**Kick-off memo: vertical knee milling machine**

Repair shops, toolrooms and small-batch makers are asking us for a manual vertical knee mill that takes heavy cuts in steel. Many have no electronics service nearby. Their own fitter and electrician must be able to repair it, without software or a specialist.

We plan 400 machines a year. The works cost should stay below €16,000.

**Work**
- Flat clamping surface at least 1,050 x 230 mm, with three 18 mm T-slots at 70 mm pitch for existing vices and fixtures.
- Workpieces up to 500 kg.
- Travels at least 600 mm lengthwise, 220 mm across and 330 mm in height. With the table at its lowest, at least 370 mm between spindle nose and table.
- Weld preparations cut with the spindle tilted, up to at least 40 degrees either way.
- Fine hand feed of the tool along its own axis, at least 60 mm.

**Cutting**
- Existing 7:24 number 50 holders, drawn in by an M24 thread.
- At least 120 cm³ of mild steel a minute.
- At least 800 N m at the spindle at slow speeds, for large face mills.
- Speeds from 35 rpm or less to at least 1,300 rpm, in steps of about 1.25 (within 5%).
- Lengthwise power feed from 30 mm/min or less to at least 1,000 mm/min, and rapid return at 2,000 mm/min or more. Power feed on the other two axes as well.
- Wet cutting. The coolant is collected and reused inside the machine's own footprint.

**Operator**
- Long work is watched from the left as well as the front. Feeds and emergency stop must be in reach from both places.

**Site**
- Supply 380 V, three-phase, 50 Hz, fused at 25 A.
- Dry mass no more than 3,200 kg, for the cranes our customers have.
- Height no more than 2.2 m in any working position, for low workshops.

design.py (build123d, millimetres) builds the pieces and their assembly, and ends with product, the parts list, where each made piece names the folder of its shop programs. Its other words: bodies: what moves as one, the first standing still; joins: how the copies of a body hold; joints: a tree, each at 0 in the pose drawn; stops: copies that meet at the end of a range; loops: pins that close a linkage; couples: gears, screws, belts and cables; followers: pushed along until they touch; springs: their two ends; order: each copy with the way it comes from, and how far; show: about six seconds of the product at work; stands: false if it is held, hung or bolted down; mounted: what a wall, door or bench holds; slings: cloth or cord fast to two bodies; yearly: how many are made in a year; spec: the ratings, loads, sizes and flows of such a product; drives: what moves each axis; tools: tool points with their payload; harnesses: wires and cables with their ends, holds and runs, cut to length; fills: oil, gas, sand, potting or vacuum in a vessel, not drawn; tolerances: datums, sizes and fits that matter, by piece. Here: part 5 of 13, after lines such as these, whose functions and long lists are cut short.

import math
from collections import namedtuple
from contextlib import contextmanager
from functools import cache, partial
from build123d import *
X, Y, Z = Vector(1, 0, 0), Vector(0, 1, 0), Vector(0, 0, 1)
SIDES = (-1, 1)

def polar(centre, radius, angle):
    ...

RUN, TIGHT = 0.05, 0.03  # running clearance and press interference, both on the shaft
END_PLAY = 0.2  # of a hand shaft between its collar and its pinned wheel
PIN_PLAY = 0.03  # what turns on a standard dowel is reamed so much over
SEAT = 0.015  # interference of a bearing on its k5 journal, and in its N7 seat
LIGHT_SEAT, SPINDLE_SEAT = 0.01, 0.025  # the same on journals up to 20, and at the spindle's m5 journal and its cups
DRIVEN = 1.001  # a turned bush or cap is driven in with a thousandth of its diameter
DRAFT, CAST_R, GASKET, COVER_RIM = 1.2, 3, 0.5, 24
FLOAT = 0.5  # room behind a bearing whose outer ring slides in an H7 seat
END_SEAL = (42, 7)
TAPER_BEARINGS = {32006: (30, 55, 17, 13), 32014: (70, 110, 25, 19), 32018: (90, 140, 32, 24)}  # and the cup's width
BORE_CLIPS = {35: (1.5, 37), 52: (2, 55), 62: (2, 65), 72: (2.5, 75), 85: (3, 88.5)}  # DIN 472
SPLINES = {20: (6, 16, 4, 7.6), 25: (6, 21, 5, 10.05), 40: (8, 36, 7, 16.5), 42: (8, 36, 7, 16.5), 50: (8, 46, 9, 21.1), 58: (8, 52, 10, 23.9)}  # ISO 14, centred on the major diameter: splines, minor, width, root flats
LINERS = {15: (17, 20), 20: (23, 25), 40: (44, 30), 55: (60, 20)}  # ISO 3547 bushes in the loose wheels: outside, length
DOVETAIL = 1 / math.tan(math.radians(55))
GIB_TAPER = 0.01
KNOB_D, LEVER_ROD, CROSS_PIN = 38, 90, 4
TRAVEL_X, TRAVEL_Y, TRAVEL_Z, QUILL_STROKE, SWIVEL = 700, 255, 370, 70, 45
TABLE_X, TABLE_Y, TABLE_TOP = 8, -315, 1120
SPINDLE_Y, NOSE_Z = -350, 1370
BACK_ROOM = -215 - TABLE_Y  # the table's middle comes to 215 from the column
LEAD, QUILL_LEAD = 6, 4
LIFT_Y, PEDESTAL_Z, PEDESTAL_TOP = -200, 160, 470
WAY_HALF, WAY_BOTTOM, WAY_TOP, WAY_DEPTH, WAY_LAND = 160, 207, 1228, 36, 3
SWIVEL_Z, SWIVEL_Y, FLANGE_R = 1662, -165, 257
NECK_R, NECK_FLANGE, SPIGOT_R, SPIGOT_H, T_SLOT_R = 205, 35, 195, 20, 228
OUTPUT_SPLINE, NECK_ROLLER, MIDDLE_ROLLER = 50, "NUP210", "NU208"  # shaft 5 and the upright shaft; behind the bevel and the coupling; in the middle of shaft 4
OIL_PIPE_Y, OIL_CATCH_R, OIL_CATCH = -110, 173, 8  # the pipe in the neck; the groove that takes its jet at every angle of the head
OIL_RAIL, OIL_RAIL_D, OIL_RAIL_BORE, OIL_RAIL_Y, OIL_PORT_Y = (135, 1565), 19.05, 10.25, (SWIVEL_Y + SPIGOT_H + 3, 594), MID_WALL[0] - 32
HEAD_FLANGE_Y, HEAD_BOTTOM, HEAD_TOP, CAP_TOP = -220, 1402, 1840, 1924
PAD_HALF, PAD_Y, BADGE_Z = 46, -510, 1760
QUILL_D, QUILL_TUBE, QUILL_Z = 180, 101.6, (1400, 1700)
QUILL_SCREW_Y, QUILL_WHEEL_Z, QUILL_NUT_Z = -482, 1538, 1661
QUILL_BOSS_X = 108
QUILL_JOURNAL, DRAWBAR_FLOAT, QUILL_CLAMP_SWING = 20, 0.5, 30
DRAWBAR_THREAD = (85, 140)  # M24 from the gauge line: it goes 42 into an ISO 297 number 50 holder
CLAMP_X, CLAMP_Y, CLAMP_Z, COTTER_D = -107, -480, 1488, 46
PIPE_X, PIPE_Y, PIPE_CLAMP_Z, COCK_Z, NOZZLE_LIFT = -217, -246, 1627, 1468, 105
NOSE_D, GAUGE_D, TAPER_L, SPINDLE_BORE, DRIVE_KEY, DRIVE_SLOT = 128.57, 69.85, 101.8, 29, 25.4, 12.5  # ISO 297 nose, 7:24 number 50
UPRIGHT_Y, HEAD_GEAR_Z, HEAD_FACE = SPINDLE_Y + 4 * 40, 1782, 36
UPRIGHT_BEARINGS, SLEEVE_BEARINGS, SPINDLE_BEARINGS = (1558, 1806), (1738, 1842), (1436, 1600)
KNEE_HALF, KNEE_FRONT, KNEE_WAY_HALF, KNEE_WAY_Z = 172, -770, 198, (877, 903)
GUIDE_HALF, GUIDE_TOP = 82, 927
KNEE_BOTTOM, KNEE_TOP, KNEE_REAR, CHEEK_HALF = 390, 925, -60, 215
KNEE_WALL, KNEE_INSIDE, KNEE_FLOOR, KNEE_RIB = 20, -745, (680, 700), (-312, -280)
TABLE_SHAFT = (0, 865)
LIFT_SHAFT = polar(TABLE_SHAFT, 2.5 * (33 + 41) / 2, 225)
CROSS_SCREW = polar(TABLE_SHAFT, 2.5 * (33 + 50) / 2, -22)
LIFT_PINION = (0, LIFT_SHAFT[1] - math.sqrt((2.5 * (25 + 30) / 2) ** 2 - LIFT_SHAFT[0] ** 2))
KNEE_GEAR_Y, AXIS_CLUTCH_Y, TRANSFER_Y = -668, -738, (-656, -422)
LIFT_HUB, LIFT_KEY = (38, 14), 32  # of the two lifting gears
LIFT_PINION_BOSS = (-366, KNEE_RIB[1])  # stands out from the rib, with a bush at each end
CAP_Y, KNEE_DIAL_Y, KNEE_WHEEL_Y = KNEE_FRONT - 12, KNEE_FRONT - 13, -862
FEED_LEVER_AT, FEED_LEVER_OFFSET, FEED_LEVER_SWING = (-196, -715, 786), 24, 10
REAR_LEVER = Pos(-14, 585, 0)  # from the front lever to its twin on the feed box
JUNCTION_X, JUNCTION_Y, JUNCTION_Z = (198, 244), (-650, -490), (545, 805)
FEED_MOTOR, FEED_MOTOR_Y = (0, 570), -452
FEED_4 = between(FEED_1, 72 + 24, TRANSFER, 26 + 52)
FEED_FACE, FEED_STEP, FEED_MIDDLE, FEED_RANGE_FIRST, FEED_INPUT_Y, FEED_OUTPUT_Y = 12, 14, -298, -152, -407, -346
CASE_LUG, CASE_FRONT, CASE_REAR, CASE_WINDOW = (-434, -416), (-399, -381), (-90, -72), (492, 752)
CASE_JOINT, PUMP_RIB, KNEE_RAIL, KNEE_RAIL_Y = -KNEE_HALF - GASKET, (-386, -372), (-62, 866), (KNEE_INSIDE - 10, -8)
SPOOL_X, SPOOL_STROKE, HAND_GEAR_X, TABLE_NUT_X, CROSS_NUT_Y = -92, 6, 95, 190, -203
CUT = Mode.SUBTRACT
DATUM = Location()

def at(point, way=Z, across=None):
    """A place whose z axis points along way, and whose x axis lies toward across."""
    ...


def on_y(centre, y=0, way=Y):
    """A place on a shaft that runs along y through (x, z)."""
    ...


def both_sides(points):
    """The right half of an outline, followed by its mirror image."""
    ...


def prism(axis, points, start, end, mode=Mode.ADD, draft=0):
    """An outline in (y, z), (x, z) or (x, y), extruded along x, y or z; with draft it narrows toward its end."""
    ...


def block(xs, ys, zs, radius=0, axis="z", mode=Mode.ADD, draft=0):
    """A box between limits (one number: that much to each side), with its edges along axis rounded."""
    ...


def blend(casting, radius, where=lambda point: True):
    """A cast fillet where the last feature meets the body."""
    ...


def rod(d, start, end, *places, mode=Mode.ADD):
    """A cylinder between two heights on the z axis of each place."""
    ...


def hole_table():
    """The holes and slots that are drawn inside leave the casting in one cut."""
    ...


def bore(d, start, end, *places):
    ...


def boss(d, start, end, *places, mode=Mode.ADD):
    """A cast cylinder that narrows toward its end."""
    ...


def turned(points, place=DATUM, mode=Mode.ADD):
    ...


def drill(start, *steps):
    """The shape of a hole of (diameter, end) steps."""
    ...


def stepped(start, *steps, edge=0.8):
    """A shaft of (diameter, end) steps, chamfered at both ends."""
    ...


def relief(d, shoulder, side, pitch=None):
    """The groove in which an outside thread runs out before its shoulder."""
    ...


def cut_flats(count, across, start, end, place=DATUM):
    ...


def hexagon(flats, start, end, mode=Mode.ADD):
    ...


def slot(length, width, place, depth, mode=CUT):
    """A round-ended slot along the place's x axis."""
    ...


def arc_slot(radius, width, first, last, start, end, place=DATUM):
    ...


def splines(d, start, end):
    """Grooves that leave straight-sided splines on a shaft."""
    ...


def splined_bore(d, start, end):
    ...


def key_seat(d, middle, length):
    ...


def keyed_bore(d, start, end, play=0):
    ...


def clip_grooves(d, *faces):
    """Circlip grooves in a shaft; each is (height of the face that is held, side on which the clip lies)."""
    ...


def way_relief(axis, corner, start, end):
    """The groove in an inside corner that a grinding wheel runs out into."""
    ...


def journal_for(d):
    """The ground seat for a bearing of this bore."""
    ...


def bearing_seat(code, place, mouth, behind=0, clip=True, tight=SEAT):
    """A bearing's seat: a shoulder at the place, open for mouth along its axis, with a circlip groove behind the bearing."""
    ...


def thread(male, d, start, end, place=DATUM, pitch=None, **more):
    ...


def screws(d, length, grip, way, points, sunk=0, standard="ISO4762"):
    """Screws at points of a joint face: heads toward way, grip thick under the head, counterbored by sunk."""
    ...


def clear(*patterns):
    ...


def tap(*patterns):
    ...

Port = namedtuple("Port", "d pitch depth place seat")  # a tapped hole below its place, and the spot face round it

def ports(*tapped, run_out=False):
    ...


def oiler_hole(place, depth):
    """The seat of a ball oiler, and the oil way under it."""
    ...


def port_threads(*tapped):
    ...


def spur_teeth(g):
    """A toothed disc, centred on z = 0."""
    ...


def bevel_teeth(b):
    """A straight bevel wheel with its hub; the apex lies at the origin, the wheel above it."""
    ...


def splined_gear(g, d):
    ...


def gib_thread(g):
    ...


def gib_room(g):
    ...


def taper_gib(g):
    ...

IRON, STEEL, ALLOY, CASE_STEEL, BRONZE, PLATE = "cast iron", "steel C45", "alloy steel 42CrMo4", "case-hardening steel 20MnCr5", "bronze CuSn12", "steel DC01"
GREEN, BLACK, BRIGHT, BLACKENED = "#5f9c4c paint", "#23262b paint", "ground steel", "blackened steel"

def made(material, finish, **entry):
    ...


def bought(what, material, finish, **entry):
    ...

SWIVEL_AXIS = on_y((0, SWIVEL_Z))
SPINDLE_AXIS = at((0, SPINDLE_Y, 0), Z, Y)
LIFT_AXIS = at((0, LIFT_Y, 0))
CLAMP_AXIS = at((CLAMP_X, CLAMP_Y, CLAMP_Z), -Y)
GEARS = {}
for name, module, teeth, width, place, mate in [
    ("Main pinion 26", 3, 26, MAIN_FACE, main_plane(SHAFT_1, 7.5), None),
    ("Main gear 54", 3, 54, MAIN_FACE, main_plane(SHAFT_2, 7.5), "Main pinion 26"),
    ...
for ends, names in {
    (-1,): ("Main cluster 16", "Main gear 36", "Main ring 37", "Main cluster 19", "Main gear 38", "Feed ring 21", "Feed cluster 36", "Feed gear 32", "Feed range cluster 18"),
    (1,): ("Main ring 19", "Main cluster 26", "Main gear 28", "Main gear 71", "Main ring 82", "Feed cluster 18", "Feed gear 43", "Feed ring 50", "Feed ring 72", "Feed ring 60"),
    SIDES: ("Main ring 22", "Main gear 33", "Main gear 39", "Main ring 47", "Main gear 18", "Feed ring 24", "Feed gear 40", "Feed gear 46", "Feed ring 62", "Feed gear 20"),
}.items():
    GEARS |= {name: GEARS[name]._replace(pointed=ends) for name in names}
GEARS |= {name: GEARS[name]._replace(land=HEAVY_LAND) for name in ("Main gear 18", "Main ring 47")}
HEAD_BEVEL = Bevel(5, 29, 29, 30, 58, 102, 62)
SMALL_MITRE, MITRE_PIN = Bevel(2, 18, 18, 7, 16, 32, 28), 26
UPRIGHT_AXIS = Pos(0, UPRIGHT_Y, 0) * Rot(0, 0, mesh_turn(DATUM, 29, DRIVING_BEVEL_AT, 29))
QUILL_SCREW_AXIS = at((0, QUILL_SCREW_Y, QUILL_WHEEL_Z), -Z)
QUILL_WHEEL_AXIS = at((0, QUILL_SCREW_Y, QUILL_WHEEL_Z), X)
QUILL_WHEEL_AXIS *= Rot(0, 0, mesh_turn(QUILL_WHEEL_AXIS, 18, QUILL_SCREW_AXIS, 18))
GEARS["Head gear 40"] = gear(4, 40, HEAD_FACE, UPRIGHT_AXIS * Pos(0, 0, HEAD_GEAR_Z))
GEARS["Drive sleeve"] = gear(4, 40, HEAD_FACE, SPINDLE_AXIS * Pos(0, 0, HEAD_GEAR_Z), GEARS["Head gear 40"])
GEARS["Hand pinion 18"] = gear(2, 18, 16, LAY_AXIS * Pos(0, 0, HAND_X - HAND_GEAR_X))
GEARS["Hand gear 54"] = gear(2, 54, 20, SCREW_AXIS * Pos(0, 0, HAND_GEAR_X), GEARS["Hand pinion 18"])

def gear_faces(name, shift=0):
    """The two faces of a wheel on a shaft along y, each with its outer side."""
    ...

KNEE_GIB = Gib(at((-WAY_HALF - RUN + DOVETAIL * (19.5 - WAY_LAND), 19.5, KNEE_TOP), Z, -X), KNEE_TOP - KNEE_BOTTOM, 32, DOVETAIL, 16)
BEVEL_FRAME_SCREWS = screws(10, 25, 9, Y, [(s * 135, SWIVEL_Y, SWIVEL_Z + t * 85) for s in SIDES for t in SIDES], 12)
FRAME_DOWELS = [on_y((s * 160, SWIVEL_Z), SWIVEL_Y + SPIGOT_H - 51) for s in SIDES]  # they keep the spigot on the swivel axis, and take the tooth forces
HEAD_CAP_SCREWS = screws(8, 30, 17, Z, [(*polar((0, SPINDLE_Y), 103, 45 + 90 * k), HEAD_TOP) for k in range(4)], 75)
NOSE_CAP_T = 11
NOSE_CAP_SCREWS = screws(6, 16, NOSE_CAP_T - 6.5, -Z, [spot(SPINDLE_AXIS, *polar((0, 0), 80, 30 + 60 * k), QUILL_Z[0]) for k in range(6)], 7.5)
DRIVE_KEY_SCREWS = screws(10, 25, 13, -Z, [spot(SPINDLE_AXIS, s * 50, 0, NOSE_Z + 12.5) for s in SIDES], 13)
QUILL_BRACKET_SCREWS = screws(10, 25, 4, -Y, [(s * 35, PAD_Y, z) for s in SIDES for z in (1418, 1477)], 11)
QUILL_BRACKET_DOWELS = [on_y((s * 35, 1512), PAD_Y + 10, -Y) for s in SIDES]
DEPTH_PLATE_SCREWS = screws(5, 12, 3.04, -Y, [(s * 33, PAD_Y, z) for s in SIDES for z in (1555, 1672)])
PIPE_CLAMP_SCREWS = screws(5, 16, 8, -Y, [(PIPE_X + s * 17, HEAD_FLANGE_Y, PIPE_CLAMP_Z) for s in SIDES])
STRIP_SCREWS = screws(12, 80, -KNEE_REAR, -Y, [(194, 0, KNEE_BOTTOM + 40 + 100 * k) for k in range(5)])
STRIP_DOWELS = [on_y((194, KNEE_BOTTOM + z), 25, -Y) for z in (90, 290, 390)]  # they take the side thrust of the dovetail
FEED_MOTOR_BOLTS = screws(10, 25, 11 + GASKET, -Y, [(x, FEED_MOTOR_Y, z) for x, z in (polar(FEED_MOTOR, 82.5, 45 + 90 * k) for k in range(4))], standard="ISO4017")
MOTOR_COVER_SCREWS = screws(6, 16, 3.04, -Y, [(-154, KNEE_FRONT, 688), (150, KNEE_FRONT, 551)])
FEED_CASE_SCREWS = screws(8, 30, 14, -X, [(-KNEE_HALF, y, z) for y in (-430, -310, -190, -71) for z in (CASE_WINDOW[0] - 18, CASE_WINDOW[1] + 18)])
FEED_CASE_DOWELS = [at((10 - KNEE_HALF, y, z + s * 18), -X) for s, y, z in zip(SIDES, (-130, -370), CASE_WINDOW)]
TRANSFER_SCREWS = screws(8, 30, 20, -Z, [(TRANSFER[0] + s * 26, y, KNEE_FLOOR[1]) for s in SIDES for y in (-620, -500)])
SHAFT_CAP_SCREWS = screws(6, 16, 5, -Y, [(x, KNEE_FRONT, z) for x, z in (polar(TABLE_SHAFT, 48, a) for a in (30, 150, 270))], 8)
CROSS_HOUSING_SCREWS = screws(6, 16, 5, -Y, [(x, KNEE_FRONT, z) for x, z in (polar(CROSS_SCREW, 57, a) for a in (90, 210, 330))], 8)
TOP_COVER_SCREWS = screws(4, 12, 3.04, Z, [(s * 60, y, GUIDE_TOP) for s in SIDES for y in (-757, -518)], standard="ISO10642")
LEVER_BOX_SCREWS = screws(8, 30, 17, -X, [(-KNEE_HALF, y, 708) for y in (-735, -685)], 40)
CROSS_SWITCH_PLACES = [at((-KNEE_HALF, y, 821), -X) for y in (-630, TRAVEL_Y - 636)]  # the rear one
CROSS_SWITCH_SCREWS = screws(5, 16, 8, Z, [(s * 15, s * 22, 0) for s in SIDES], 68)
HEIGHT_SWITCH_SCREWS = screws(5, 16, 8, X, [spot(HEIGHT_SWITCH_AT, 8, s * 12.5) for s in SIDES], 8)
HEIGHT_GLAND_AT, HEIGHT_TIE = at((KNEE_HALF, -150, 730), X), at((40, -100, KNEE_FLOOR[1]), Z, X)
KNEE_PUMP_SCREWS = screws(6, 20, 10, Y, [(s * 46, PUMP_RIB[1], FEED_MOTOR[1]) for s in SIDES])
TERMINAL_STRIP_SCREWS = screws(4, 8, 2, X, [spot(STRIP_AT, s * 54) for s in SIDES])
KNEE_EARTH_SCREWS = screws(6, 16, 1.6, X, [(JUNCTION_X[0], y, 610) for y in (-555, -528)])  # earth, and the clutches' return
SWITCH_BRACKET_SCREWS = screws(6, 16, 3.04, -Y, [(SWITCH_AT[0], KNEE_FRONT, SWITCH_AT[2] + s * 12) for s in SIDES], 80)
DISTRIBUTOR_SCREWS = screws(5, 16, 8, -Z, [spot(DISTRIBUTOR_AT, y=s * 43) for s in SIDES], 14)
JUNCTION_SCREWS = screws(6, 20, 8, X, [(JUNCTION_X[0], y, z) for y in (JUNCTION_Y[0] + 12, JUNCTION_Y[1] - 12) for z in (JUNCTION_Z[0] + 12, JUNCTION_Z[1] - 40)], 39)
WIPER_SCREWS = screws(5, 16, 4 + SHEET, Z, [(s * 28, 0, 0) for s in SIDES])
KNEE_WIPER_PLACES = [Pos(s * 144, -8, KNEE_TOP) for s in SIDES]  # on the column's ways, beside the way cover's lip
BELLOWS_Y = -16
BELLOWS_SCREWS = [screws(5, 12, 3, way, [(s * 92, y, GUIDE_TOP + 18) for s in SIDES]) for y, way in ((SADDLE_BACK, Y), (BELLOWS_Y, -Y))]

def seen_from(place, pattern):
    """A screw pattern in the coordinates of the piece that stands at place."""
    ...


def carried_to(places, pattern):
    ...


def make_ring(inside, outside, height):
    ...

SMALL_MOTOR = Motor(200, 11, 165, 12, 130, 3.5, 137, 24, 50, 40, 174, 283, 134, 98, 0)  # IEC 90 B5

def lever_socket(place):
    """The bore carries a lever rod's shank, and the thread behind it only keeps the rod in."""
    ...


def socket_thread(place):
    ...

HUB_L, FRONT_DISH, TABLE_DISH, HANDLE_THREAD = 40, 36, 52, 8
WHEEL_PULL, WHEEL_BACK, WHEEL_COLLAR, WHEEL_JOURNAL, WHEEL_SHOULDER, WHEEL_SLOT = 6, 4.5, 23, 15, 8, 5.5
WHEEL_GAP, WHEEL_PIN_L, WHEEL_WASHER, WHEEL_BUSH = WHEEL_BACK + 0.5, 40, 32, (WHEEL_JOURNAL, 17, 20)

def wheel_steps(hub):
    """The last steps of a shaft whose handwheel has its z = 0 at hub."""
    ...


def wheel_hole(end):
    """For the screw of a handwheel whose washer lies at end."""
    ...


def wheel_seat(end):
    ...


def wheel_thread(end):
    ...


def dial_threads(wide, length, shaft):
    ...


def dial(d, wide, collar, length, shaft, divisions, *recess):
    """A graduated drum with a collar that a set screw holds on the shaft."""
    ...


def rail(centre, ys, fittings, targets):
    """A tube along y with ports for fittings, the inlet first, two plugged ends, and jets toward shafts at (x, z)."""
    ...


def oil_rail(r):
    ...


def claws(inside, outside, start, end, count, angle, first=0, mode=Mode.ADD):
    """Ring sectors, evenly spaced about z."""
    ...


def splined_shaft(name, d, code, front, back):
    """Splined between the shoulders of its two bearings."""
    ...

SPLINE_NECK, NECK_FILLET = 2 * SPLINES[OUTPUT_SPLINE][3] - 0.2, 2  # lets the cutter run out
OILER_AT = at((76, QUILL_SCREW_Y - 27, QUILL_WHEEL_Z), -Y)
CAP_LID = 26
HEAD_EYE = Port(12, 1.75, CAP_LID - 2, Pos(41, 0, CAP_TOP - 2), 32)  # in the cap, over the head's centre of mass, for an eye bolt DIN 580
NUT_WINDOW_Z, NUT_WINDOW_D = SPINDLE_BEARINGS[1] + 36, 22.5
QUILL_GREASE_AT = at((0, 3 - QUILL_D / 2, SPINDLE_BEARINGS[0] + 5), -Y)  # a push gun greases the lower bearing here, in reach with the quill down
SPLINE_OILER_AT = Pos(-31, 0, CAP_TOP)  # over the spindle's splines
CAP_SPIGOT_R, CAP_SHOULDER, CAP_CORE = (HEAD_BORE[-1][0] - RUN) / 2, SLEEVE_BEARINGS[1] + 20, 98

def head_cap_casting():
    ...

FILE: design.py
@made(IRON, GREEN, threads=port_threads(HEAD_EYE))
def make_head_cap():
    with BuildPart() as cap:
        add(head_cap_casting())
        turned([(CAP_SPIGOT_R, HEAD_TOP - 10), (120, HEAD_TOP - 10), (120, HEAD_TOP), (CAP_SPIGOT_R, HEAD_TOP)], mode=CUT)
        bore(110 - SEAT, HEAD_TOP - 10, CAP_SHOULDER)
        bore(8, -CAP_LID, 0, SPLINE_OILER_AT)
        ports(HEAD_EYE)
        clear(seen_from(SPINDLE_AXIS, HEAD_CAP_SCREWS))
    return cap.part


@made("aluminium 5052-H32", "#4a5266 paint")
def make_name_plate():
    return make_ring(0, 112, 1.52)


@made(PLATE, "#2c3340 paint")
def make_depth_plate():
    with BuildPart() as plate:
        block(42, (PAD_Y - DEPTH_PLATE_SCREWS.grip, PAD_Y), (1526, 1697), 2, "y")
        block(10, (PAD_Y - 5, PAD_Y), (1550, 1674), 3, "y", CUT)
        clear(DEPTH_PLATE_SCREWS)
    return plate.part


SPIGOT = [(SPIGOT_R - RUN, SWIVEL_Y), (SPIGOT_R - RUN, SWIVEL_Y + SPIGOT_H - 2), (SPIGOT_R - 2, SWIVEL_Y + SPIGOT_H), (0, SWIVEL_Y + SPIGOT_H)]
SPIGOT_CORD, SPIGOT_SEAL_Y = 4, SWIVEL_Y + 9
SPIGOT_GROOVE = [(SPIGOT_R + u, SPIGOT_SEAL_Y + v) for v, u in both_sides([(2.7, 1), (2.7, -3.2)])]


@bought("O-ring 380 x 4, NBR", "rubber NBR", "black rubber")
def make_spigot_seal():
    """Keeps the head's oil off the swivel face."""
    with BuildPart() as ring:
        Torus(SPIGOT_GROOVE[1][0] + SPIGOT_CORD / 2, SPIGOT_CORD / 2)
    return ring.part


def bevel_frame_casting(stock=0):
    lower, upper = UPRIGHT_BEARINGS
    front, back = SWIVEL_Y - stock, SWIVEL_Y + SPIGOT_H + stock
    with BuildPart(mode=Mode.PRIVATE) as frame:
        boss(2 * (SPIGOT_R + stock + 1), front, back, SWIVEL_AXIS)
        block(88, (front, back), (lower + 20, upper), 4, "y", CUT, -DRAFT)
        for zs in ((lower - 6, lower + 20), (upper, upper + 26)):
            add(prism("z", both_sides([(42.5, UPRIGHT_Y - 42, 40), (44, front)]), *zs, Mode.PRIVATE) & block(45, (front, UPRIGHT_Y - 45), zs, 0, "y", Mode.PRIVATE, DRAFT))
    return frame.part


@made("ductile iron", "cast iron")
def make_bevel_frame():
    """Carries the upright shaft, and centres the head in the column's neck."""
    lower, upper = UPRIGHT_BEARINGS
    with BuildPart() as frame:
        add(bevel_frame_casting())
        turned([(SPIGOT_R + 5, SWIVEL_Y), *SPIGOT[:-1], (SPIGOT_R + 5, SWIVEL_Y + SPIGOT_H)], SWIVEL_AXIS, CUT)
        bearing_seat("NUP2206", UPRIGHT_AXIS * Pos(0, 0, lower - FLOAT), 20 + FLOAT, 6 - FLOAT, clip=False, tight=0)
        bearing_seat("NUP2206", UPRIGHT_AXIS * Pos(0, 0, upper), 70)
        turned(SPIGOT_GROOVE, SWIVEL_AXIS, CUT)
        arc_slot(OIL_CATCH_R, OIL_CATCH, -90 - SWIVEL, SWIVEL - 90, SWIVEL_Y + SPIGOT_H - OIL_CATCH, SWIVEL_Y + SPIGOT_H, SWIVEL_AXIS)
        bore(OIL_CATCH - 1, SWIVEL_Y, SWIVEL_Y + SPIGOT_H, on_y((0, SWIVEL_Z + OIL_CATCH_R)))
        bore(16, 0, 51, *FRAME_DOWELS)
        clear(BEVEL_FRAME_SCREWS)
    return frame.part


UPRIGHT_RAMP, UPRIGHT_FILLET = (1698, 1710), 20  # the neck rises gently to the splines, where the bending is greatest
UPRIGHT_CLIPS = [(SWIVEL_Z + HEAD_BEVEL.front, -1), (HEAD_GEAR_Z + HEAD_FACE / 2, 1)]


@made(ALLOY, BRIGHT)
def make_upright_shaft():
    (lower, upper), (foot, top) = UPRIGHT_BEARINGS, UPRIGHT_RAMP
    with BuildPart() as shaft:
        stepped(lower, (journal_for(30), lower + 20), (38, lower + 24), (SPLINE_NECK, top), (OUTPUT_SPLINE - RUN, upper - 1), (38, upper), (journal_for(30), upper + 20))
        turned([(0, foot - 8), (SPLINE_NECK / 2, foot - 8), (SPLINE_NECK / 2, foot, UPRIGHT_FILLET), ((OUTPUT_SPLINE - RUN) / 2, top), (0, top)])
        splines(OUTPUT_SPLINE, foot - 4, upper - 1)
        clip_grooves(OUTPUT_SPLINE, *UPRIGHT_CLIPS)
    return shaft.part


@made(CASE_STEEL, "steel")
def make_head_bevel():
    with BuildPart() as wheel:
        bevel_teeth(HEAD_BEVEL)
        splined_bore(OUTPUT_SPLINE, 0, HEAD_BEVEL.back)
    return wheel.part


@made(ALLOY, "steel")
def make_head_gear_40():
    return splined_gear(GEARS["Head gear 40"], OUTPUT_SPLINE)


@made(ALLOY, "steel")
def make_drive_sleeve():
    lower, upper = (z - HEAD_GEAR_Z for z in SLEEVE_BEARINGS)
    with BuildPart() as sleeve:
        spur_teeth(GEARS["Drive sleeve"])
        stepped(lower, (journal_for(70), lower + 20), (80, upper), (journal_for(70), upper + 20))
        splined_bore(58, lower, upper + 20)
    return sleeve.part


@made(STEEL, BRIGHT)
def make_quill():
    (bottom, top), (lower, upper), radius = QUILL_Z, SPINDLE_BEARINGS, (QUILL_D - RUN) / 2
    with BuildPart() as quill:
        stepped(bottom, (2 * radius, top), edge=1)
        add(drill(bottom, (140 - SPINDLE_SEAT, lower), (128, lower + 10), (QUILL_TUBE, upper), (110 - SPINDLE_SEAT, upper + 30), (112, top)), mode=CUT)
        bore(30, 70, QUILL_D, at((0, 0, QUILL_NUT_Z), -X))  # takes the feed nut's spigot
        bore(NUT_WINDOW_D, 0, QUILL_D, at((0, 0, NUT_WINDOW_Z), -Y))
        add(drill(-26, (8, 0), (12, 4)).moved(QUILL_GREASE_AT), mode=CUT)
        tap(seen_from(SPINDLE_AXIS, NOSE_CAP_SCREWS))
    return quill.part

@made(STEEL, BRIGHT)
def make_nose_cap():
    top, bottom, gap = QUILL_Z[0], QUILL_Z[0] - NOSE_CAP_T, NOSE_D / 2 + 0.3
    with BuildPart() as cap:
        turned([(gap, bottom), (90, bottom), (91.5, bottom + 1.5), (91.5, top), (gap, top)])
        for z in (bottom + 2.5, bottom + 6.5):
            bore(NOSE_D + 6, z, z + 2)  # labyrinth
        clear(seen_from(SPINDLE_AXIS, NOSE_CAP_SCREWS))
    return cap.part


SPINDLE_L, SPINDLE_AT = 510, SPINDLE_AXIS * Pos(0, 0, NOSE_Z)
SPINDLE_SPLINE, SPINDLE_NUT = 350, SPINDLE_BEARINGS[1] - NOSE_Z + 24
NOSE_TAPER = [((GAUGE_D - z * 7 / 24) / 2, z) for z in (0, TAPER_L)]  # 7:24 number 50
FACE_MILL_TAPS = [Port(16, 2, 24, at((*polar((0, 0), 101.6 / 2, 45 + 90 * k), 0), -Z), 0) for k in range(4)]


@made(ALLOY, BRIGHT, threads=[thread(False, 36, SPINDLE_L - 20, SPINDLE_L, pitch=1.5), thread(True, 70, SPINDLE_NUT, SPINDLE_NUT + 18, pitch=2), *port_threads(*FACE_MILL_TAPS)])
def make_spindle():
    lower, upper = (z - NOSE_Z for z in SPINDLE_BEARINGS)
    with BuildPart() as spindle:
        stepped(0, (NOSE_D, 30), (108, lower - 32), (journal_for(90), lower + 4), (80, upper - 4), (70, SPINDLE_NUT + 18), (60, SPINDLE_SPLINE - 9), (2 * SPLINES[58][3] - 0.2, SPINDLE_SPLINE),
                (58 - RUN, SPINDLE_L))
        relief(70, SPINDLE_NUT - 4, 1, 2)
        splines(58, SPINDLE_SPLINE, SPINDLE_L)
        turned([(0, 0), *NOSE_TAPER, (0, TAPER_L)], mode=CUT)
        add(drill(0, (40, 140), (SPINDLE_BORE, SPINDLE_L - 30), (34, SPINDLE_L - 23), (36.4, SPINDLE_L - 20), (36, SPINDLE_L)), mode=CUT)
        block(NOSE_D, DRIVE_KEY / 2, (0, DRIVE_SLOT), mode=CUT)
        ports(*FACE_MILL_TAPS)
        bore(14, -28, 0, *[p.place for p in FACE_MILL_TAPS])
        tap(seen_from(SPINDLE_AT, DRIVE_KEY_SCREWS))
    return spindle.part


@made(ALLOY, "steel")
def make_drive_key():
    with BuildPart() as key:
        block((38, 63), DRIVE_KEY / 2 - 0.01, DRIVE_SLOT)
        chamfer(key.edges().group_by(Axis.Z)[0], 1)
        clear(seen_from(SPINDLE_AT, DRIVE_KEY_SCREWS))
    return key.part


@made(ALLOY, BLACKENED, threads=[thread(True, 24, *DRAWBAR_THREAD)])
def make_drawbar():
    with BuildPart() as bar:
        stepped(DRAWBAR_THREAD[0], (24, SPINDLE_L - 30), (33.9, SPINDLE_L - 18 - DRAWBAR_FLOAT), (24, SPINDLE_L + 40), edge=1.5)
        cut_flats(6, 19, SPINDLE_L + 16, SPINDLE_L + 40)
    return bar.part


@made(STEEL, BLACKENED, threads=[thread(True, 36, -18, -3, pitch=1.5)])
def make_drawbar_retainer():
    """The drawbar's collar bears on it to push the holder out."""
    with BuildPart() as retainer:
        stepped(-18, (36, 0), (50, 10))
        relief(36, 0, -1, 1.5)
        cut_flats(2, 46, 0, 10)
        bore(24.1, -18, 10)
    return retainer.part


@made(BRONZE, "bronze", threads=[thread(False, 20, -19, 19, pitch=QUILL_LEAD), thread(False, 8, 14, 26, at((0, 0, 0), -Y))])
def make_quill_nut():
    with BuildPart() as nut:
        add(drill(-26, (38, 20), (30 - RUN, SPINDLE_Y - 70 - QUILL_SCREW_Y)).moved(on_y((0, 0))))
        bore(20, -19, 19)  # Tr20x4
        add(drill(0, (6.8, 14), (8, 26)).moved(at((0, 0, 0), -Y)), mode=CUT)
    return nut.part


@made(STEEL, BLACKENED, threads=[thread(True, 8, -10, -2.5)])
def make_depth_pointer():
    with BuildPart() as pointer:
        turned([(0, -10), (4, -10), (4, 0), (8, 0), (8, 6), (11, 6), (11, 18, 4), (0, 18)])
        relief(8, 0, -1)
    return pointer.part


QUILL_THREAD = (QUILL_WHEEL_Z - QUILL_NUT_Z - 22, QUILL_WHEEL_Z - QUILL_NUT_Z + QUILL_STROKE + 22)
QUILL_SCREW_END = QUILL_WHEEL_Z - HEAD_BOTTOM - 12


@made(STEEL, BRIGHT, threads=[thread(True, 20, *QUILL_THREAD, pitch=QUILL_LEAD), thread(True, 10, QUILL_SCREW_END + END_PLAY + 3, QUILL_SCREW_END + 16)])
def make_quill_screw():
    with BuildPart() as screw:
        stepped(QUILL_THREAD[0], (20, QUILL_THREAD[1]), (14.5, QUILL_THREAD[1] + 8), (16 - RUN, QUILL_SCREW_END + END_PLAY), (10, QUILL_SCREW_END + 16))  # Tr20x4
        relief(10, QUILL_SCREW_END + END_PLAY, 1)
        bore(CROSS_PIN, -10, 10, at((0, 0, MITRE_PIN), X))
    return screw.part


QUILL_LUG_Z = (HEAD_BOTTOM + 12, QUILL_WHEEL_Z - SMALL_MITRE.back)


def quill_bracket_casting():
    zs = (HEAD_BOTTOM + 2, 1524)
    with BuildPart(mode=Mode.PRIVATE) as bracket:
        prism("z", both_sides([(48, PAD_Y), (47.4, PAD_Y - 14, 6)]), *zs)
        rod(40, *zs, Pos(0, PAD_Y - 4, 0))
        blend(bracket, CAST_R, lambda point: point.Y < PAD_Y - 1 and zs[0] + 1 < point.Z < zs[1] - 1)
        block(50, (PAD_Y, PAD_Y - 30), zs, 0, "y", Mode.INTERSECT, DRAFT)
        block(22, (PAD_Y, QUILL_SCREW_Y + 20), (QUILL_LUG_Z[0] - 3, QUILL_LUG_Z[1] + 3), 0, "y", draft=DRAFT)
    return bracket.part


@made(IRON, GREEN)
def make_quill_screw_bracket():
    with BuildPart() as bracket:
        add(quill_bracket_casting())
        for s, z in zip(SIDES, QUILL_LUG_Z):
            block(30, (PAD_Y, 0), (z, z + s * 5), mode=CUT)
        bore(16, 0, 200, QUILL_SCREW_AXIS)
        bore(6, 0, 30, *QUILL_BRACKET_DOWELS)
        clear(QUILL_BRACKET_SCREWS)
    return bracket.part


@made(BRONZE, "bronze")
def make_quill_wheel_bush():
    with BuildPart() as bush:
        stepped(SMALL_MITRE.back + RUN, (42 * DRIVEN, QUILL_BOSS_X))
        bore(QUILL_JOURNAL, 0, QUILL_BOSS_X)
        bore(4, -27, 0, QUILL_WHEEL_AXIS.inverse() * OILER_AT)
    return bush.part


QUILL_HUB = (141, 169)


@made(STEEL, BRIGHT, threads=[wheel_thread(QUILL_HUB[1])])
def make_quill_wheel_shaft():
    with BuildPart() as shaft:
        stepped(SMALL_MITRE.front, (16 - RUN, SMALL_MITRE.back), (QUILL_JOURNAL - RUN, QUILL_HUB[0]), (16 - RUN, QUILL_HUB[1] - 0.5))
        bore(CROSS_PIN, -10, 10, at((0, 0, MITRE_PIN), X))
        key_seat(16, sum(QUILL_HUB) / 2 - 3, 16)
        wheel_hole(QUILL_HUB[1])
    return shaft.part


QUILL_DIAL_L = QUILL_HUB[0] - QUILL_BOSS_X - END_PLAY - 0.5


@made(STEEL, "chrome", threads=dial_threads(20, QUILL_DIAL_L, QUILL_JOURNAL))
def make_quill_dial():
    return dial(53, 20, 44, QUILL_DIAL_L, QUILL_JOURNAL, 40)


@made(IRON, "chrome")
def make_quill_handwheel():
    hub = QUILL_HUB[1] - QUILL_HUB[0]
    with BuildPart() as wheel:
        turned([(14, 8), (85, 32), (85, 40), (14, 22)])
        with BuildSketch():
            with PolarLocations(45, 3, 80):
                Rectangle(90, 15)
        extrude(amount=50, mode=Mode.INTERSECT)
        turned([(0, 0), (17, 0), (20, hub, 3), (0, hub)])
        with Locations((0, 0, FRONT_DISH)):
            Torus(85, 7.5)
        keyed_bore(16, 0, hub)
    return wheel.part


def cotter(start, end, hole):
    """One of the two pads that the clamp screw draws against the quill."""
    with BuildPart() as pad:
        stepped(start, (COTTER_D - RUN, end))
        bore(hole, start, end)
        bore(QUILL_D - RUN, 0, 3000, CLAMP_AXIS.inverse() * SPINDLE_AXIS)
    return pad.part


COTTER_GAP = CLAMP_Y - SPINDLE_Y


@made(STEEL, BLACKENED)
def make_front_cotter():
    return cotter(COTTER_GAP + 5, 1, 16.5)


@made(STEEL, BLACKENED, threads=[thread(False, 16, COTTER_GAP - 52, COTTER_GAP - 5)])
def make_rear_cotter():
    return cotter(COTTER_GAP - 52, COTTER_GAP - 5, 16)


QUILL_CLAMP_ANGLE = 107
QUILL_CLAMP_SOCKET = Rot(0, 0, QUILL_CLAMP_ANGLE) * at((22, 0, 13), X)


@made(STEEL, "chrome", threads=[thread(True, 16, COTTER_GAP - 45, COTTER_GAP + 5), socket_thread(QUILL_CLAMP_SOCKET)])
def make_quill_clamp_screw():
    with BuildPart() as screw:
        turned([(0, COTTER_GAP - 45), (8, COTTER_GAP - 45), (8, 1), (25, 1), (25, 23), (20, 28), (15, 28), (15, 26), (5, 26), (5, 22), (0, 22)])
        lever_socket(QUILL_CLAMP_SOCKET)
    return screw.part


@bought("T-slot bolt DIN 787 M16 x 18 x 70", "steel C45", BLACKENED, threads=[thread(True, 16, 35, 70)])
def make_swivel_bolt():
    with BuildPart() as bolt:
        block(14, 14, (-10, 0), 2)
        stepped(-5, (16, 70))
    return bolt.part


@made(STEEL, BLACKENED, threads=[thread(False, 6, HEAD_FLANGE_Y - 3, HEAD_FLANGE_Y + 12)])
def make_zero_pin():
    with BuildPart() as pin:
        stepped(HEAD_FLANGE_Y - 3, (12 - 0.03, SWIVEL_Y + 16))
        add(drill(HEAD_FLANGE_Y - 3, (6, HEAD_FLANGE_Y + 12), (5, HEAD_FLANGE_Y + 15)), mode=CUT)  # M6 for drawing it
    return pin.part


# ---------------------------------------------------------------- coolant nozzle
PIPE_CLAMP_AT = at((PIPE_X, HEAD_FLANGE_Y, PIPE_CLAMP_Z), -Y)


@made(STEEL, "chrome", threads=[thread(False, 8, HEAD_FLANGE_Y - PIPE_Y + 7, HEAD_FLANGE_Y - PIPE_Y + 17)])
def make_pipe_clamp():
    reach = HEAD_FLANGE_Y - PIPE_Y
    with BuildPart() as clamp:
        stepped(0, (50, 8), (23, reach + 17))
        bore(14, -20, 20, at((0, 0, reach), Y))
        bore(8, reach, reach + 17)
        clear(seen_from(PIPE_CLAMP_AT, PIPE_CLAMP_SCREWS))
    return clamp.part


@made(STEEL, "chrome", threads=[thread(True, 10, -10, -3)])
def make_nozzle_rod():
    with BuildPart() as bar:
        stepped(-10, (10, 0), (14 - RUN, 296))
        relief(10, 0, -1)
    return bar.part


@bought("coolant cock G1/4 with clamping hose fitting and M10 mounting", "brass", "brass", threads=[thread(False, 10, 30, 42), thread(False, 10, 0, 10, pitch=1)])
def make_coolant_cock():
    with BuildPart() as cock:
        hexagon(20, 0, 42)
        rod(15, 0, 32, at((0, 0, 18), -X))
        rod(11, 0, 18, Pos(-23, 0, 0))
        bore(10, 30, 42)
        bore(10, 0, 10)
        bore(7, 0, 21, DATUM, Pos(-23, 0, 0))
        bore(6, 0, 23, at((0, 0, 18), -X))
    return cock.part


PIPE_D, PIPE_WALL, PIPE_DROP, PIPE_REACH, PIPE_SLOPE, PIPE_BEND = 10.2, 1.6, 158, 242, 11, 140
PIPE_END = Pos(0, 0, -PIPE_DROP) * Rot(0, 90 + PIPE_SLOPE, 0) * Pos(0, 0, PIPE_REACH - 8)


@made("stainless steel 304", "chrome", threads=[thread(True, 10, 0, 10, pitch=1), thread(True, 10, 0, 8, PIPE_END, 1)])
def make_nozzle_pipe():
    with BuildPart() as pipe:
        with BuildLine(Plane.XZ) as path:
            FilletPolyline((0, 10), (0, -PIPE_DROP), polar((0, -PIPE_DROP), PIPE_REACH, -PIPE_SLOPE), radius=PIPE_BEND)
        with BuildSketch(Plane.XY.offset(10)):
            Circle(PIPE_D / 2)
            Circle(PIPE_D / 2 - PIPE_WALL, mode=CUT)
        sweep(path=path.line)
        for end in (DATUM, PIPE_END):
            turned([(5, 0), (PIPE_D, 0), (PIPE_D, 11), (5, 11)], end, CUT)
    return pipe.part


@bought("coolant nozzle M10 x 1, bore 4", "brass", "chrome", threads=[thread(False, 10, 0, 8, pitch=1)])
def make_nozzle_tip():
    with BuildPart() as tip:
        turned([(5, 0), (7.5, 0), (7.5, 10), (5.5, 12), (3, 30), (2, 30), (2, 14), (3.5, 8), (5, 8)])
    return tip.part


# ---------------------------------------------------------------- knee
def knee_room():
    """The knee's hollow, less the shelf, rib and well of the lifting drive and the oil pump's rib."""
    inside = KNEE_HALF - KNEE_WALL
    with BuildPart(mode=Mode.PRIVATE) as room:
        prism("x", [(KNEE_INSIDE, KNEE_FLOOR[1], 8), (FEED_MOTOR_Y + 14, KNEE_FLOOR[1]), (FEED_MOTOR_Y + 14, 478, 8), (-100, KNEE_BOTTOM + 24), (KNEE_REAR, KNEE_BOTTOM + 24, 8),
                    (KNEE_REAR, KNEE_WAY_Z[0]), (KNEE_INSIDE, KNEE_WAY_Z[0])], -inside, inside)
        block(70, (KNEE_INSIDE, KNEE_REAR), (860, GUIDE_TOP - 13))
        rod(134, KNEE_GEAR_Y - 16, KNEE_GEAR_Y + 16, on_y(CROSS_SCREW))
        block((-55, inside), (KNEE_RIB[0], KNEE_REAR), KNEE_FLOOR, mode=CUT)
        block((-90, inside), KNEE_RIB, (KNEE_FLOOR[1], 786), mode=CUT)
        bore(54, *KNEE_RIB, on_y(LIFT_SHAFT))
        bore(54, *LIFT_PINION_BOSS, on_y(LIFT_PINION))
        block((-58, inside), PUMP_RIB, (FEED_MOTOR[1] - 58, FEED_MOTOR[1] + 58), mode=CUT)
        rod(30, BRUSH_REACH, BRUSH_REACH + 30, AXIS_BRUSHES[1], mode=CUT)
        bore(70, KNEE_INSIDE, LIFT_BOSS_Y, on_y(LIFT_SHAFT))
        for pattern, depth in ((FEED_CASE_SCREWS, 30), (FEED_MOTOR_BOLTS, 28)):
            bore(26, -depth, 0, *pattern.places)  # bosses that keep the screw holes blind
        turned([(0, KNEE_BOTTOM), (62, KNEE_BOTTOM), (62, KNEE_FLOOR[1]), (42, KNEE_FLOOR[1]), (42, LIFT_BOSS_Z), (0, LIFT_BOSS_Z)], LIFT_AXIS, CUT)
    return room.part


LIFT_BOSS_Z = KNEE_FLOOR[0] + 40
CARRIER_Y = (TABLE_Y - 35, TABLE_Y + 75)
BRIDGE_Y = CARRIER_Y[0] + BACK_ROOM - TRAVEL_Y  # the carrier meets this bridge at the end of the cross travel
WAY_ROOT = WAY_HALF - DOVETAIL * (WAY_DEPTH - WAY_LAND)

LIFT_SEAL, CROSS_SEAL, LIFT_BOSS_Y, CROSS_SPIGOT = (25, 52, 7), (40, 55, 7), KNEE_INSIDE + 4, 68
LIFT_BEARING_Y, OIL_LEVEL_AT = KNEE_FRONT + 10, on_y((-135, 754), KNEE_FRONT, -Y)
SHORT_REACH, BRUSH_REACH = 6, LIFT_SHAFT[1] - 46.5 - KNEE_FLOOR[0] - 12
AXIS_BRUSHES = [at((x, AXIS_CLUTCH_Y + 4, z - 46.5), -Z) for x, z in (LIFT_SHAFT, CROSS_SCREW)]  # on the slip rings
KNEE_GLAND_AT, KNEE_GLASS_AT, KNEE_DRAIN_AT = at((110, -695, KNEE_FLOOR[0]), -Z), at((KNEE_HALF - 1, -250, 504), X), at((KNEE_HALF - 1, -100, 428), X)
KNEE_LOCKS = [KNEE_GIB.place * at((KNEE_GIB.thick + GIB_TAPER * z + 5.5 * DOVETAIL, 0, z), X, Z) for z in (-110, -480)]  # press the gib
LEVER_WIRES_AT = at((-KNEE_HALF, FEED_LEVER_AT[1] - 20, FEED_LEVER_AT[2] + 20), -X)
KNEE_PORTS = [Port(12, 1.75, 25, OIL_LEVEL_AT, 0), Port(16, 1.5, 20, KNEE_GLAND_AT, 0), Port(27, 1.5, 19, KNEE_GLASS_AT, 40), Port(24, 1.5, 19, KNEE_DRAIN_AT, 32),
              Port(16, 1.5, KNEE_WALL, HEIGHT_GLAND_AT, 0), *[Port(12, 1.5, 12, place * Pos(0, 0, BRUSH_REACH + 12), 0) for place in AXIS_BRUSHES]]
KNEE_EYES = screws(16, 27, 0, Z, [(s * 130, KNEE_REAR / 2, KNEE_TOP) for s in SIDES])  # for eye bolts
KNEE_PUMP_AT = at((FEED_MOTOR[0], PUMP_RIB[1], FEED_MOTOR[1]), Y, -X)
KNEE_OIL = rail(KNEE_RAIL, KNEE_RAIL_Y, [(-560, X + Y)], ((LIFT_SHAFT, [KNEE_GEAR_Y, GEARS["Lift gear 25"].place.position.Y]), (LIFT_PINION, [LIFT_Y - 55]), (TABLE_SHAFT, [TABLE_Y]), (CROSS_SCREW, [LIFT_Y - 190, LIFT_Y + 50]),
                                                          (FEED_4, [FEED_INPUT_Y, FEED_OUTPUT_Y, FEED_MIDDLE + 3 * FEED_STEP, FEED_RANGE_FIRST])))
KNEE_RELIEFS = [(s * x, z) for s in SIDES for x, z in zip((KNEE_HALF, GUIDE_HALF), KNEE_WAY_Z)]
KNEE_REAR_BORES = [on_y(centre) for centre in (TABLE_SHAFT, LIFT_SHAFT, LIFT_PINION)]  # a bearing's seat, and two ways for the boring bar
KNEE_SLIDE = [(CHEEK_HALF, 0), (-WAY_HALF - 3, 0), (-WAY_HALF - 3, WAY_LAND), (-WAY_ROOT - 0.9, WAY_DEPTH)]
# An oiler on each cheek feeds a groove down the column's way, and a cross groove that spreads it toward the dovetail.
WAY_OILERS, WAY_OIL_DROP = [Pos(s * 112, -22, KNEE_TOP) for s in SIDES], 30
WAY_GROOVES = [groove for s in SIDES for groove in ((470, at((s * 112, 0, KNEE_TOP - WAY_OIL_DROP - 230), -Y, Z)), (64, at((s * 118, 0, KNEE_TOP - WAY_OIL_DROP), -Y)))]


def knee_casting():
    with BuildPart(mode=Mode.PRIVATE) as knee:
        prism("x", [(KNEE_FRONT, 536), (-560, 536, 40), (-475, 456, 20), (-100, KNEE_BOTTOM), (0, KNEE_BOTTOM), (0, KNEE_WAY_Z[0]), (KNEE_FRONT, KNEE_WAY_Z[0])], -KNEE_HALF, KNEE_HALF)
        for s in SIDES:
            prism("y", [(s * (KNEE_HALF - 18), 536), (s * KNEE_HALF, 536), (s * KNEE_HALF, 554)], KNEE_FRONT, -580, CUT)
        block(KNEE_WAY_HALF, (KNEE_FRONT, 0), KNEE_WAY_Z)
        block(GUIDE_HALF, (KNEE_FRONT, KNEE_REAR), (KNEE_WAY_Z[0], GUIDE_TOP))  # narrow guide
        block((150, JUNCTION_X[0]), (JUNCTION_Y[0] - 12, JUNCTION_Y[1] + 12), JUNCTION_Z, 8, "x")
        # Slide on the column: a solid cheek with the gib at the left, a screwed strip at the right
        prism("z", [(CHEEK_HALF, KNEE_REAR, 8), *KNEE_SLIDE, (-CHEEK_HALF, WAY_DEPTH), (-CHEEK_HALF, KNEE_REAR, 8)], KNEE_BOTTOM, KNEE_TOP)
        # Rooms and windows, and the lip for the way cover
        block(102, (BELLOWS_Y, 0), (KNEE_TOP, GUIDE_TOP + 28))
        add(knee_room(), mode=CUT)
        block(138, (KNEE_FRONT, FEED_MOTOR_Y), (400, KNEE_FLOOR[0]), 6, "y", CUT)
        block((-KNEE_HALF, -150), (CASE_LUG[0] - 3, CASE_REAR[1] + 3), CASE_WINDOW, 4, "x", CUT)
        for ys in ((KNEE_GEAR_Y + 20, BRIDGE_Y - 25), (BRIDGE_Y, KNEE_REAR - 10)):
            block(70, ys, (900, GUIDE_TOP), 8, mode=CUT)
        bore(30, 130, 200, at((0, -570, 640), X))  # wires from the junction box
        bore(98, KNEE_BOTTOM, KNEE_FLOOR[0] - 5, LIFT_AXIS)
        bore(30, *PUMP_RIB, on_y(FEED_MOTOR))
    return knee.part


@made("cast iron GJL-300", GREEN, threads=[gib_thread(KNEE_GIB), *port_threads(*KNEE_PORTS),
                                           *[thread(False, 12, -8, 28, place) for place in KNEE_LOCKS],
                                           *[thread(False, 6, -14, 0, place) for place in KNEE_PUMP_SCREWS.places]])
def make_knee():
    with BuildPart() as knee:
        add(knee_casting())
        gib_room(KNEE_GIB)
        for corner in KNEE_RELIEFS:
            way_relief("y", corner, KNEE_FRONT, KNEE_REAR)
        add([drill(-10, (12, 28), (20, 80)).moved(place) for place in KNEE_LOCKS], mode=CUT)
        add(drill(KNEE_FRONT, (52, LIFT_BEARING_Y - 2.1), (BORE_CLIPS[52][1], LIFT_BEARING_Y), (52, LIFT_BEARING_Y + 15), (48, LIFT_BOSS_Y)).moved(on_y(LIFT_SHAFT)), mode=CUT)
        with hole_table():
            bore(END_SEAL[0] - SEAT, KNEE_FRONT, KNEE_INSIDE, on_y(TABLE_SHAFT))
            bore(END_SEAL[0] - SEAT, KNEE_REAR, 0, *KNEE_REAR_BORES)
            bore(CROSS_SPIGOT, KNEE_FRONT, KNEE_INSIDE, on_y(CROSS_SCREW))
            bore(32 - TIGHT, *KNEE_RIB, on_y(LIFT_SHAFT))
            bore(32 - TIGHT, *LIFT_PINION_BOSS, on_y(LIFT_PINION))
            bore(SMALL_MOTOR.spigot, FEED_MOTOR_Y, FEED_MOTOR_Y + 14, on_y(FEED_MOTOR))  # IEC 90 B5 bell
            add(drill(KNEE_FLOOR[0] - 5, (60, KNEE_FLOOR[0]), (LINERS[40][0] - TIGHT, LIFT_BOSS_Z)).moved(LIFT_AXIS), mode=CUT)
            bore(OIL_RAIL_D + RUN, KNEE_RAIL_Y[0], 0, on_y(KNEE_RAIL))
            bore(10, -KNEE_WALL, 0, *CROSS_SWITCH_PLACES, LEVER_WIRES_AT, Pos(0, REAR_LEVER.position.Y, 0) * LEVER_WIRES_AT)
            bore(6, -14, 0, *KNEE_PUMP_SCREWS.places)
            bore(18, BRUSH_REACH + 12, 120, AXIS_BRUSHES[1])
            bore(10.5, 0, BRUSH_REACH, *AXIS_BRUSHES)
            for length, place in WAY_GROOVES:
                slot(length, OIL_GROOVE[0], place, OIL_GROOVE[1])
            for place in WAY_OILERS:
                oiler_hole(place, WAY_OIL_DROP + 3)
                bore(3, 0, -place.position.Y, place * at((0, 0, -WAY_OIL_DROP), Y))
            bore(16, 0, 90, *STRIP_DOWELS)
            bore(8, 0, 10, *FEED_CASE_DOWELS)
            ports(*KNEE_PORTS)
            clear(STRIP_SCREWS, TRANSFER_SCREWS)
            tap(FEED_MOTOR_BOLTS, MOTOR_COVER_SCREWS, FEED_CASE_SCREWS, SHAFT_CAP_SCREWS, CROSS_HOUSING_SCREWS, TOP_COVER_SCREWS, LEVER_BOX_SCREWS, SWITCH_BRACKET_SCREWS,
                JUNCTION_SCREWS, DISTRIBUTOR_SCREWS, carried_to(CROSS_SWITCH_PLACES, CROSS_SWITCH_SCREWS), TERMINAL_STRIP_SCREWS, KNEE_EARTH_SCREWS, KNEE_EYES, BELLOWS_SCREWS[1],
                carried_to(KNEE_WIPER_PLACES, WIPER_SCREWS))
    return knee.part


@made("mild steel S235", "steel", threads=port_threads(*KNEE_OIL.ports, *KNEE_OIL.plugs))
def make_knee_oil_rail():
    return oil_rail(KNEE_OIL)


@made(IRON, GREEN)
def make_knee_strip():
    with BuildPart() as strip:
        prism("z", [(WAY_HALF + DOVETAIL * WAY_LAND, 0), (CHEEK_HALF, 0), (CHEEK_HALF, WAY_DEPTH), (WAY_ROOT, WAY_DEPTH)], KNEE_BOTTOM, KNEE_TOP)
        bore(16, -3, 25, *STRIP_DOWELS)
        tap(STRIP_SCREWS, HEIGHT_SWITCH_SCREWS)
    return strip.part


@made(IRON, BRIGHT)
def make_knee_gib():
    return taper_gib(KNEE_GIB)


@made(PLATE, GREEN)
def make_motor_cover():
    with BuildPart() as cover:
        prism("y", [(KNEE_HALF, 697), (-KNEE_HALF, 697), (-KNEE_HALF, 530, 30), (-98, 530, 45), (0, 416, 92), (98, 530, 45), (KNEE_HALF, 530, 30)], KNEE_FRONT - MOTOR_COVER_SCREWS.grip, KNEE_FRONT)
        clear(MOTOR_COVER_SCREWS)
    return cover.part


@made(PLATE, BLACKENED)
def make_knee_top_cover():
    thick = TOP_COVER_SCREWS.grip
    with BuildPart() as cover:
        block(GUIDE_HALF - 2, (KNEE_FRONT + 2, BRIDGE_Y - 1), (GUIDE_TOP, GUIDE_TOP + thick), 3)
        clear(TOP_COVER_SCREWS)
    return cover.part


CAP_FLAT = (on_y(CROSS_SCREW).position - on_y(TABLE_SHAFT).position).normalized()


def front_cap(centre, radius, flat):
    """A round flange on the knee's front, flattened where it meets its neighbour."""
    turned([(0, CAP_Y), (radius, CAP_Y, 3), (radius, KNEE_FRONT), (0, KNEE_FRONT)], on_y(centre))
    with Locations(at(on_y(centre).position, Y, flat) * Pos(radius + 5.5, 0, CAP_Y)):
        Box(40, 200, 40, mode=CUT)


@made(IRON, GREEN)
def make_shaft_cap():
    with BuildPart() as cap:
        front_cap(TABLE_SHAFT, 62, CAP_FLAT)
        bore(36, KNEE_FRONT - 3, KNEE_FRONT, on_y(TABLE_SHAFT))
        clear(SHAFT_CAP_SCREWS)
    return cap.part


CROSS_BEARINGS, CROSS_RACE = (CAP_Y + 14, CAP_Y + 18), TAPER_BEARINGS[32006][2]
CROSS_NOSE, SEAL_RING_L = (66, 12), 10  # the seal lies in a nose of the housing, under the dial
CROSS_LOCK = SEAL_RING_L + CROSS_RACE - CROSS_BEARINGS[0]


@made(IRON, GREEN)
def make_cross_housing():
    axis = on_y(CROSS_SCREW)
    with BuildPart() as housing:
        front_cap(CROSS_SCREW, 70, -CAP_FLAT)
        rod(CROSS_SPIGOT - RUN, KNEE_FRONT, CROSS_BEARINGS[1] + CROSS_RACE, axis)
        rod(CROSS_NOSE[0], CAP_Y - CROSS_NOSE[1], CAP_Y, axis)
        bore(48, CAP_Y, 0, axis)
        bore(CROSS_SEAL[1] - SEAT, CAP_Y - CROSS_NOSE[1], CROSS_BEARINGS[0], axis)
        bore(CROSS_SEAL[1] - SEAT, CROSS_BEARINGS[1], 0, axis)
        clear(CROSS_HOUSING_SCREWS)
    return housing.part


@made(STEEL, BRIGHT)
def make_cross_screw_sleeve():
    """The lock nut presses it on the front bearing, and the shaft seal runs on it."""
    with BuildPart() as sleeve:
        stepped(0, (CROSS_SEAL[0], SEAL_RING_L))
        bore(30 + PIN_PLAY, 0, SEAL_RING_L)
    return sleeve.part


CLUTCH_GEAR_CLIP = (KNEE_GEAR_Y + 10 + RUN, 1)
CROSS_THREAD = (CROSS_NUT_Y + BACK_ROOM - TRAVEL_Y - 50, CROSS_NUT_Y + BACK_ROOM + 38)


@made(STEEL, BRIGHT, threads=[thread(True, 36, -CROSS_THREAD[1], -CROSS_THREAD[0], pitch=LEAD, left=True), thread(True, 30, CROSS_LOCK - 3, CROSS_LOCK + 9, pitch=1.5),
                              wheel_thread(HUB_L - KNEE_WHEEL_Y)])
def make_cross_screw():
    """Its z axis points to the front. It is left-handed, so that the wheel, turned clockwise, moves the saddle toward the column (ISO 447)."""
    with BuildPart() as screw:
        stepped(-CROSS_THREAD[1], (36, -CROSS_THREAD[0]), (28, 12 - CROSS_THREAD[0]), (38, -KNEE_GEAR_Y - 18), (40, -AXIS_CLUTCH_Y), (46, -KNEE_INSIDE - 1),
                (38, -CROSS_BEARINGS[1] - CROSS_RACE), (30, CROSS_LOCK + 9), *wheel_steps(-KNEE_WHEEL_Y))  # Tr36x6 LH
        key_seat(40, -AXIS_CLUTCH_Y - 22, 32)
        clip_grooves(40, (-CLUTCH_GEAR_CLIP[0], -1))
        wheel_seat(HUB_L - KNEE_WHEEL_Y)
    return screw.part


CLAW_Y = KNEE_DIAL_Y - 47
CROSS_DIAL_L, LIFT_DIAL_L = (KNEE_DIAL_Y - y - 0.1 for y in (KNEE_WHEEL_Y + WHEEL_GAP, CLAW_Y))


@made(STEEL, "chrome", threads=dial_threads(37, CROSS_DIAL_L, WHEEL_COLLAR))
def make_cross_dial():
    return dial(87, 37, 50, CROSS_DIAL_L, WHEEL_COLLAR, 60, (CROSS_NOSE[0] + 2, CROSS_NOSE[1]), (48, CROSS_LOCK + KNEE_DIAL_Y + 12))


@made(STEEL, "chrome", threads=dial_threads(35, LIFT_DIAL_L, 25))
def make_lift_dial():
    return dial(86, 35, 52, LIFT_DIAL_L, 25, 50)


@made(STEEL, BLACKENED)
def make_crank_claw():
    """Takes the loose lifting crank."""
    with BuildPart() as claw:
        stepped(0, (42, 14))
        claws(25, 40, 14, 21, 6, 26)
        bore(25, 0, 21)
        bore(CROSS_PIN, -21, 21, at((0, 0, 7), X))
    return claw.part

@made(STEEL, BRIGHT)
def make_lift_shaft():
    with BuildPart() as shaft:
        stepped(CLAW_Y - 70, (20, CLAW_Y - 22), (25, LIFT_BEARING_Y + 15), (32, KNEE_INSIDE + 2), (45, AXIS_CLUTCH_Y), (40, KNEE_GEAR_Y + 18),
                (32, gear_faces("Lift gear 25", -LIFT_HUB[1])[0][0]), (25 - RUN, KNEE_RIB[1]))
        key_seat(40, AXIS_CLUTCH_Y + 22, 32)
        key_seat(25, GEARS["Lift gear 25"].place.position.Y - LIFT_HUB[1] / 2, LIFT_KEY)
        clip_grooves(40, CLUTCH_GEAR_CLIP)
        clip_grooves(25, (LIFT_BEARING_Y, -1), gear_faces("Lift gear 25")[1])
        bore(CROSS_PIN, -21, 21, at((0, 0, CLAW_Y - 7), X))
    return shaft.part


@made(STEEL, BRIGHT)
def make_table_feed_shaft():
    return splined_shaft("Table feed shaft", 25, 6004, KNEE_FRONT + 12, KNEE_REAR)
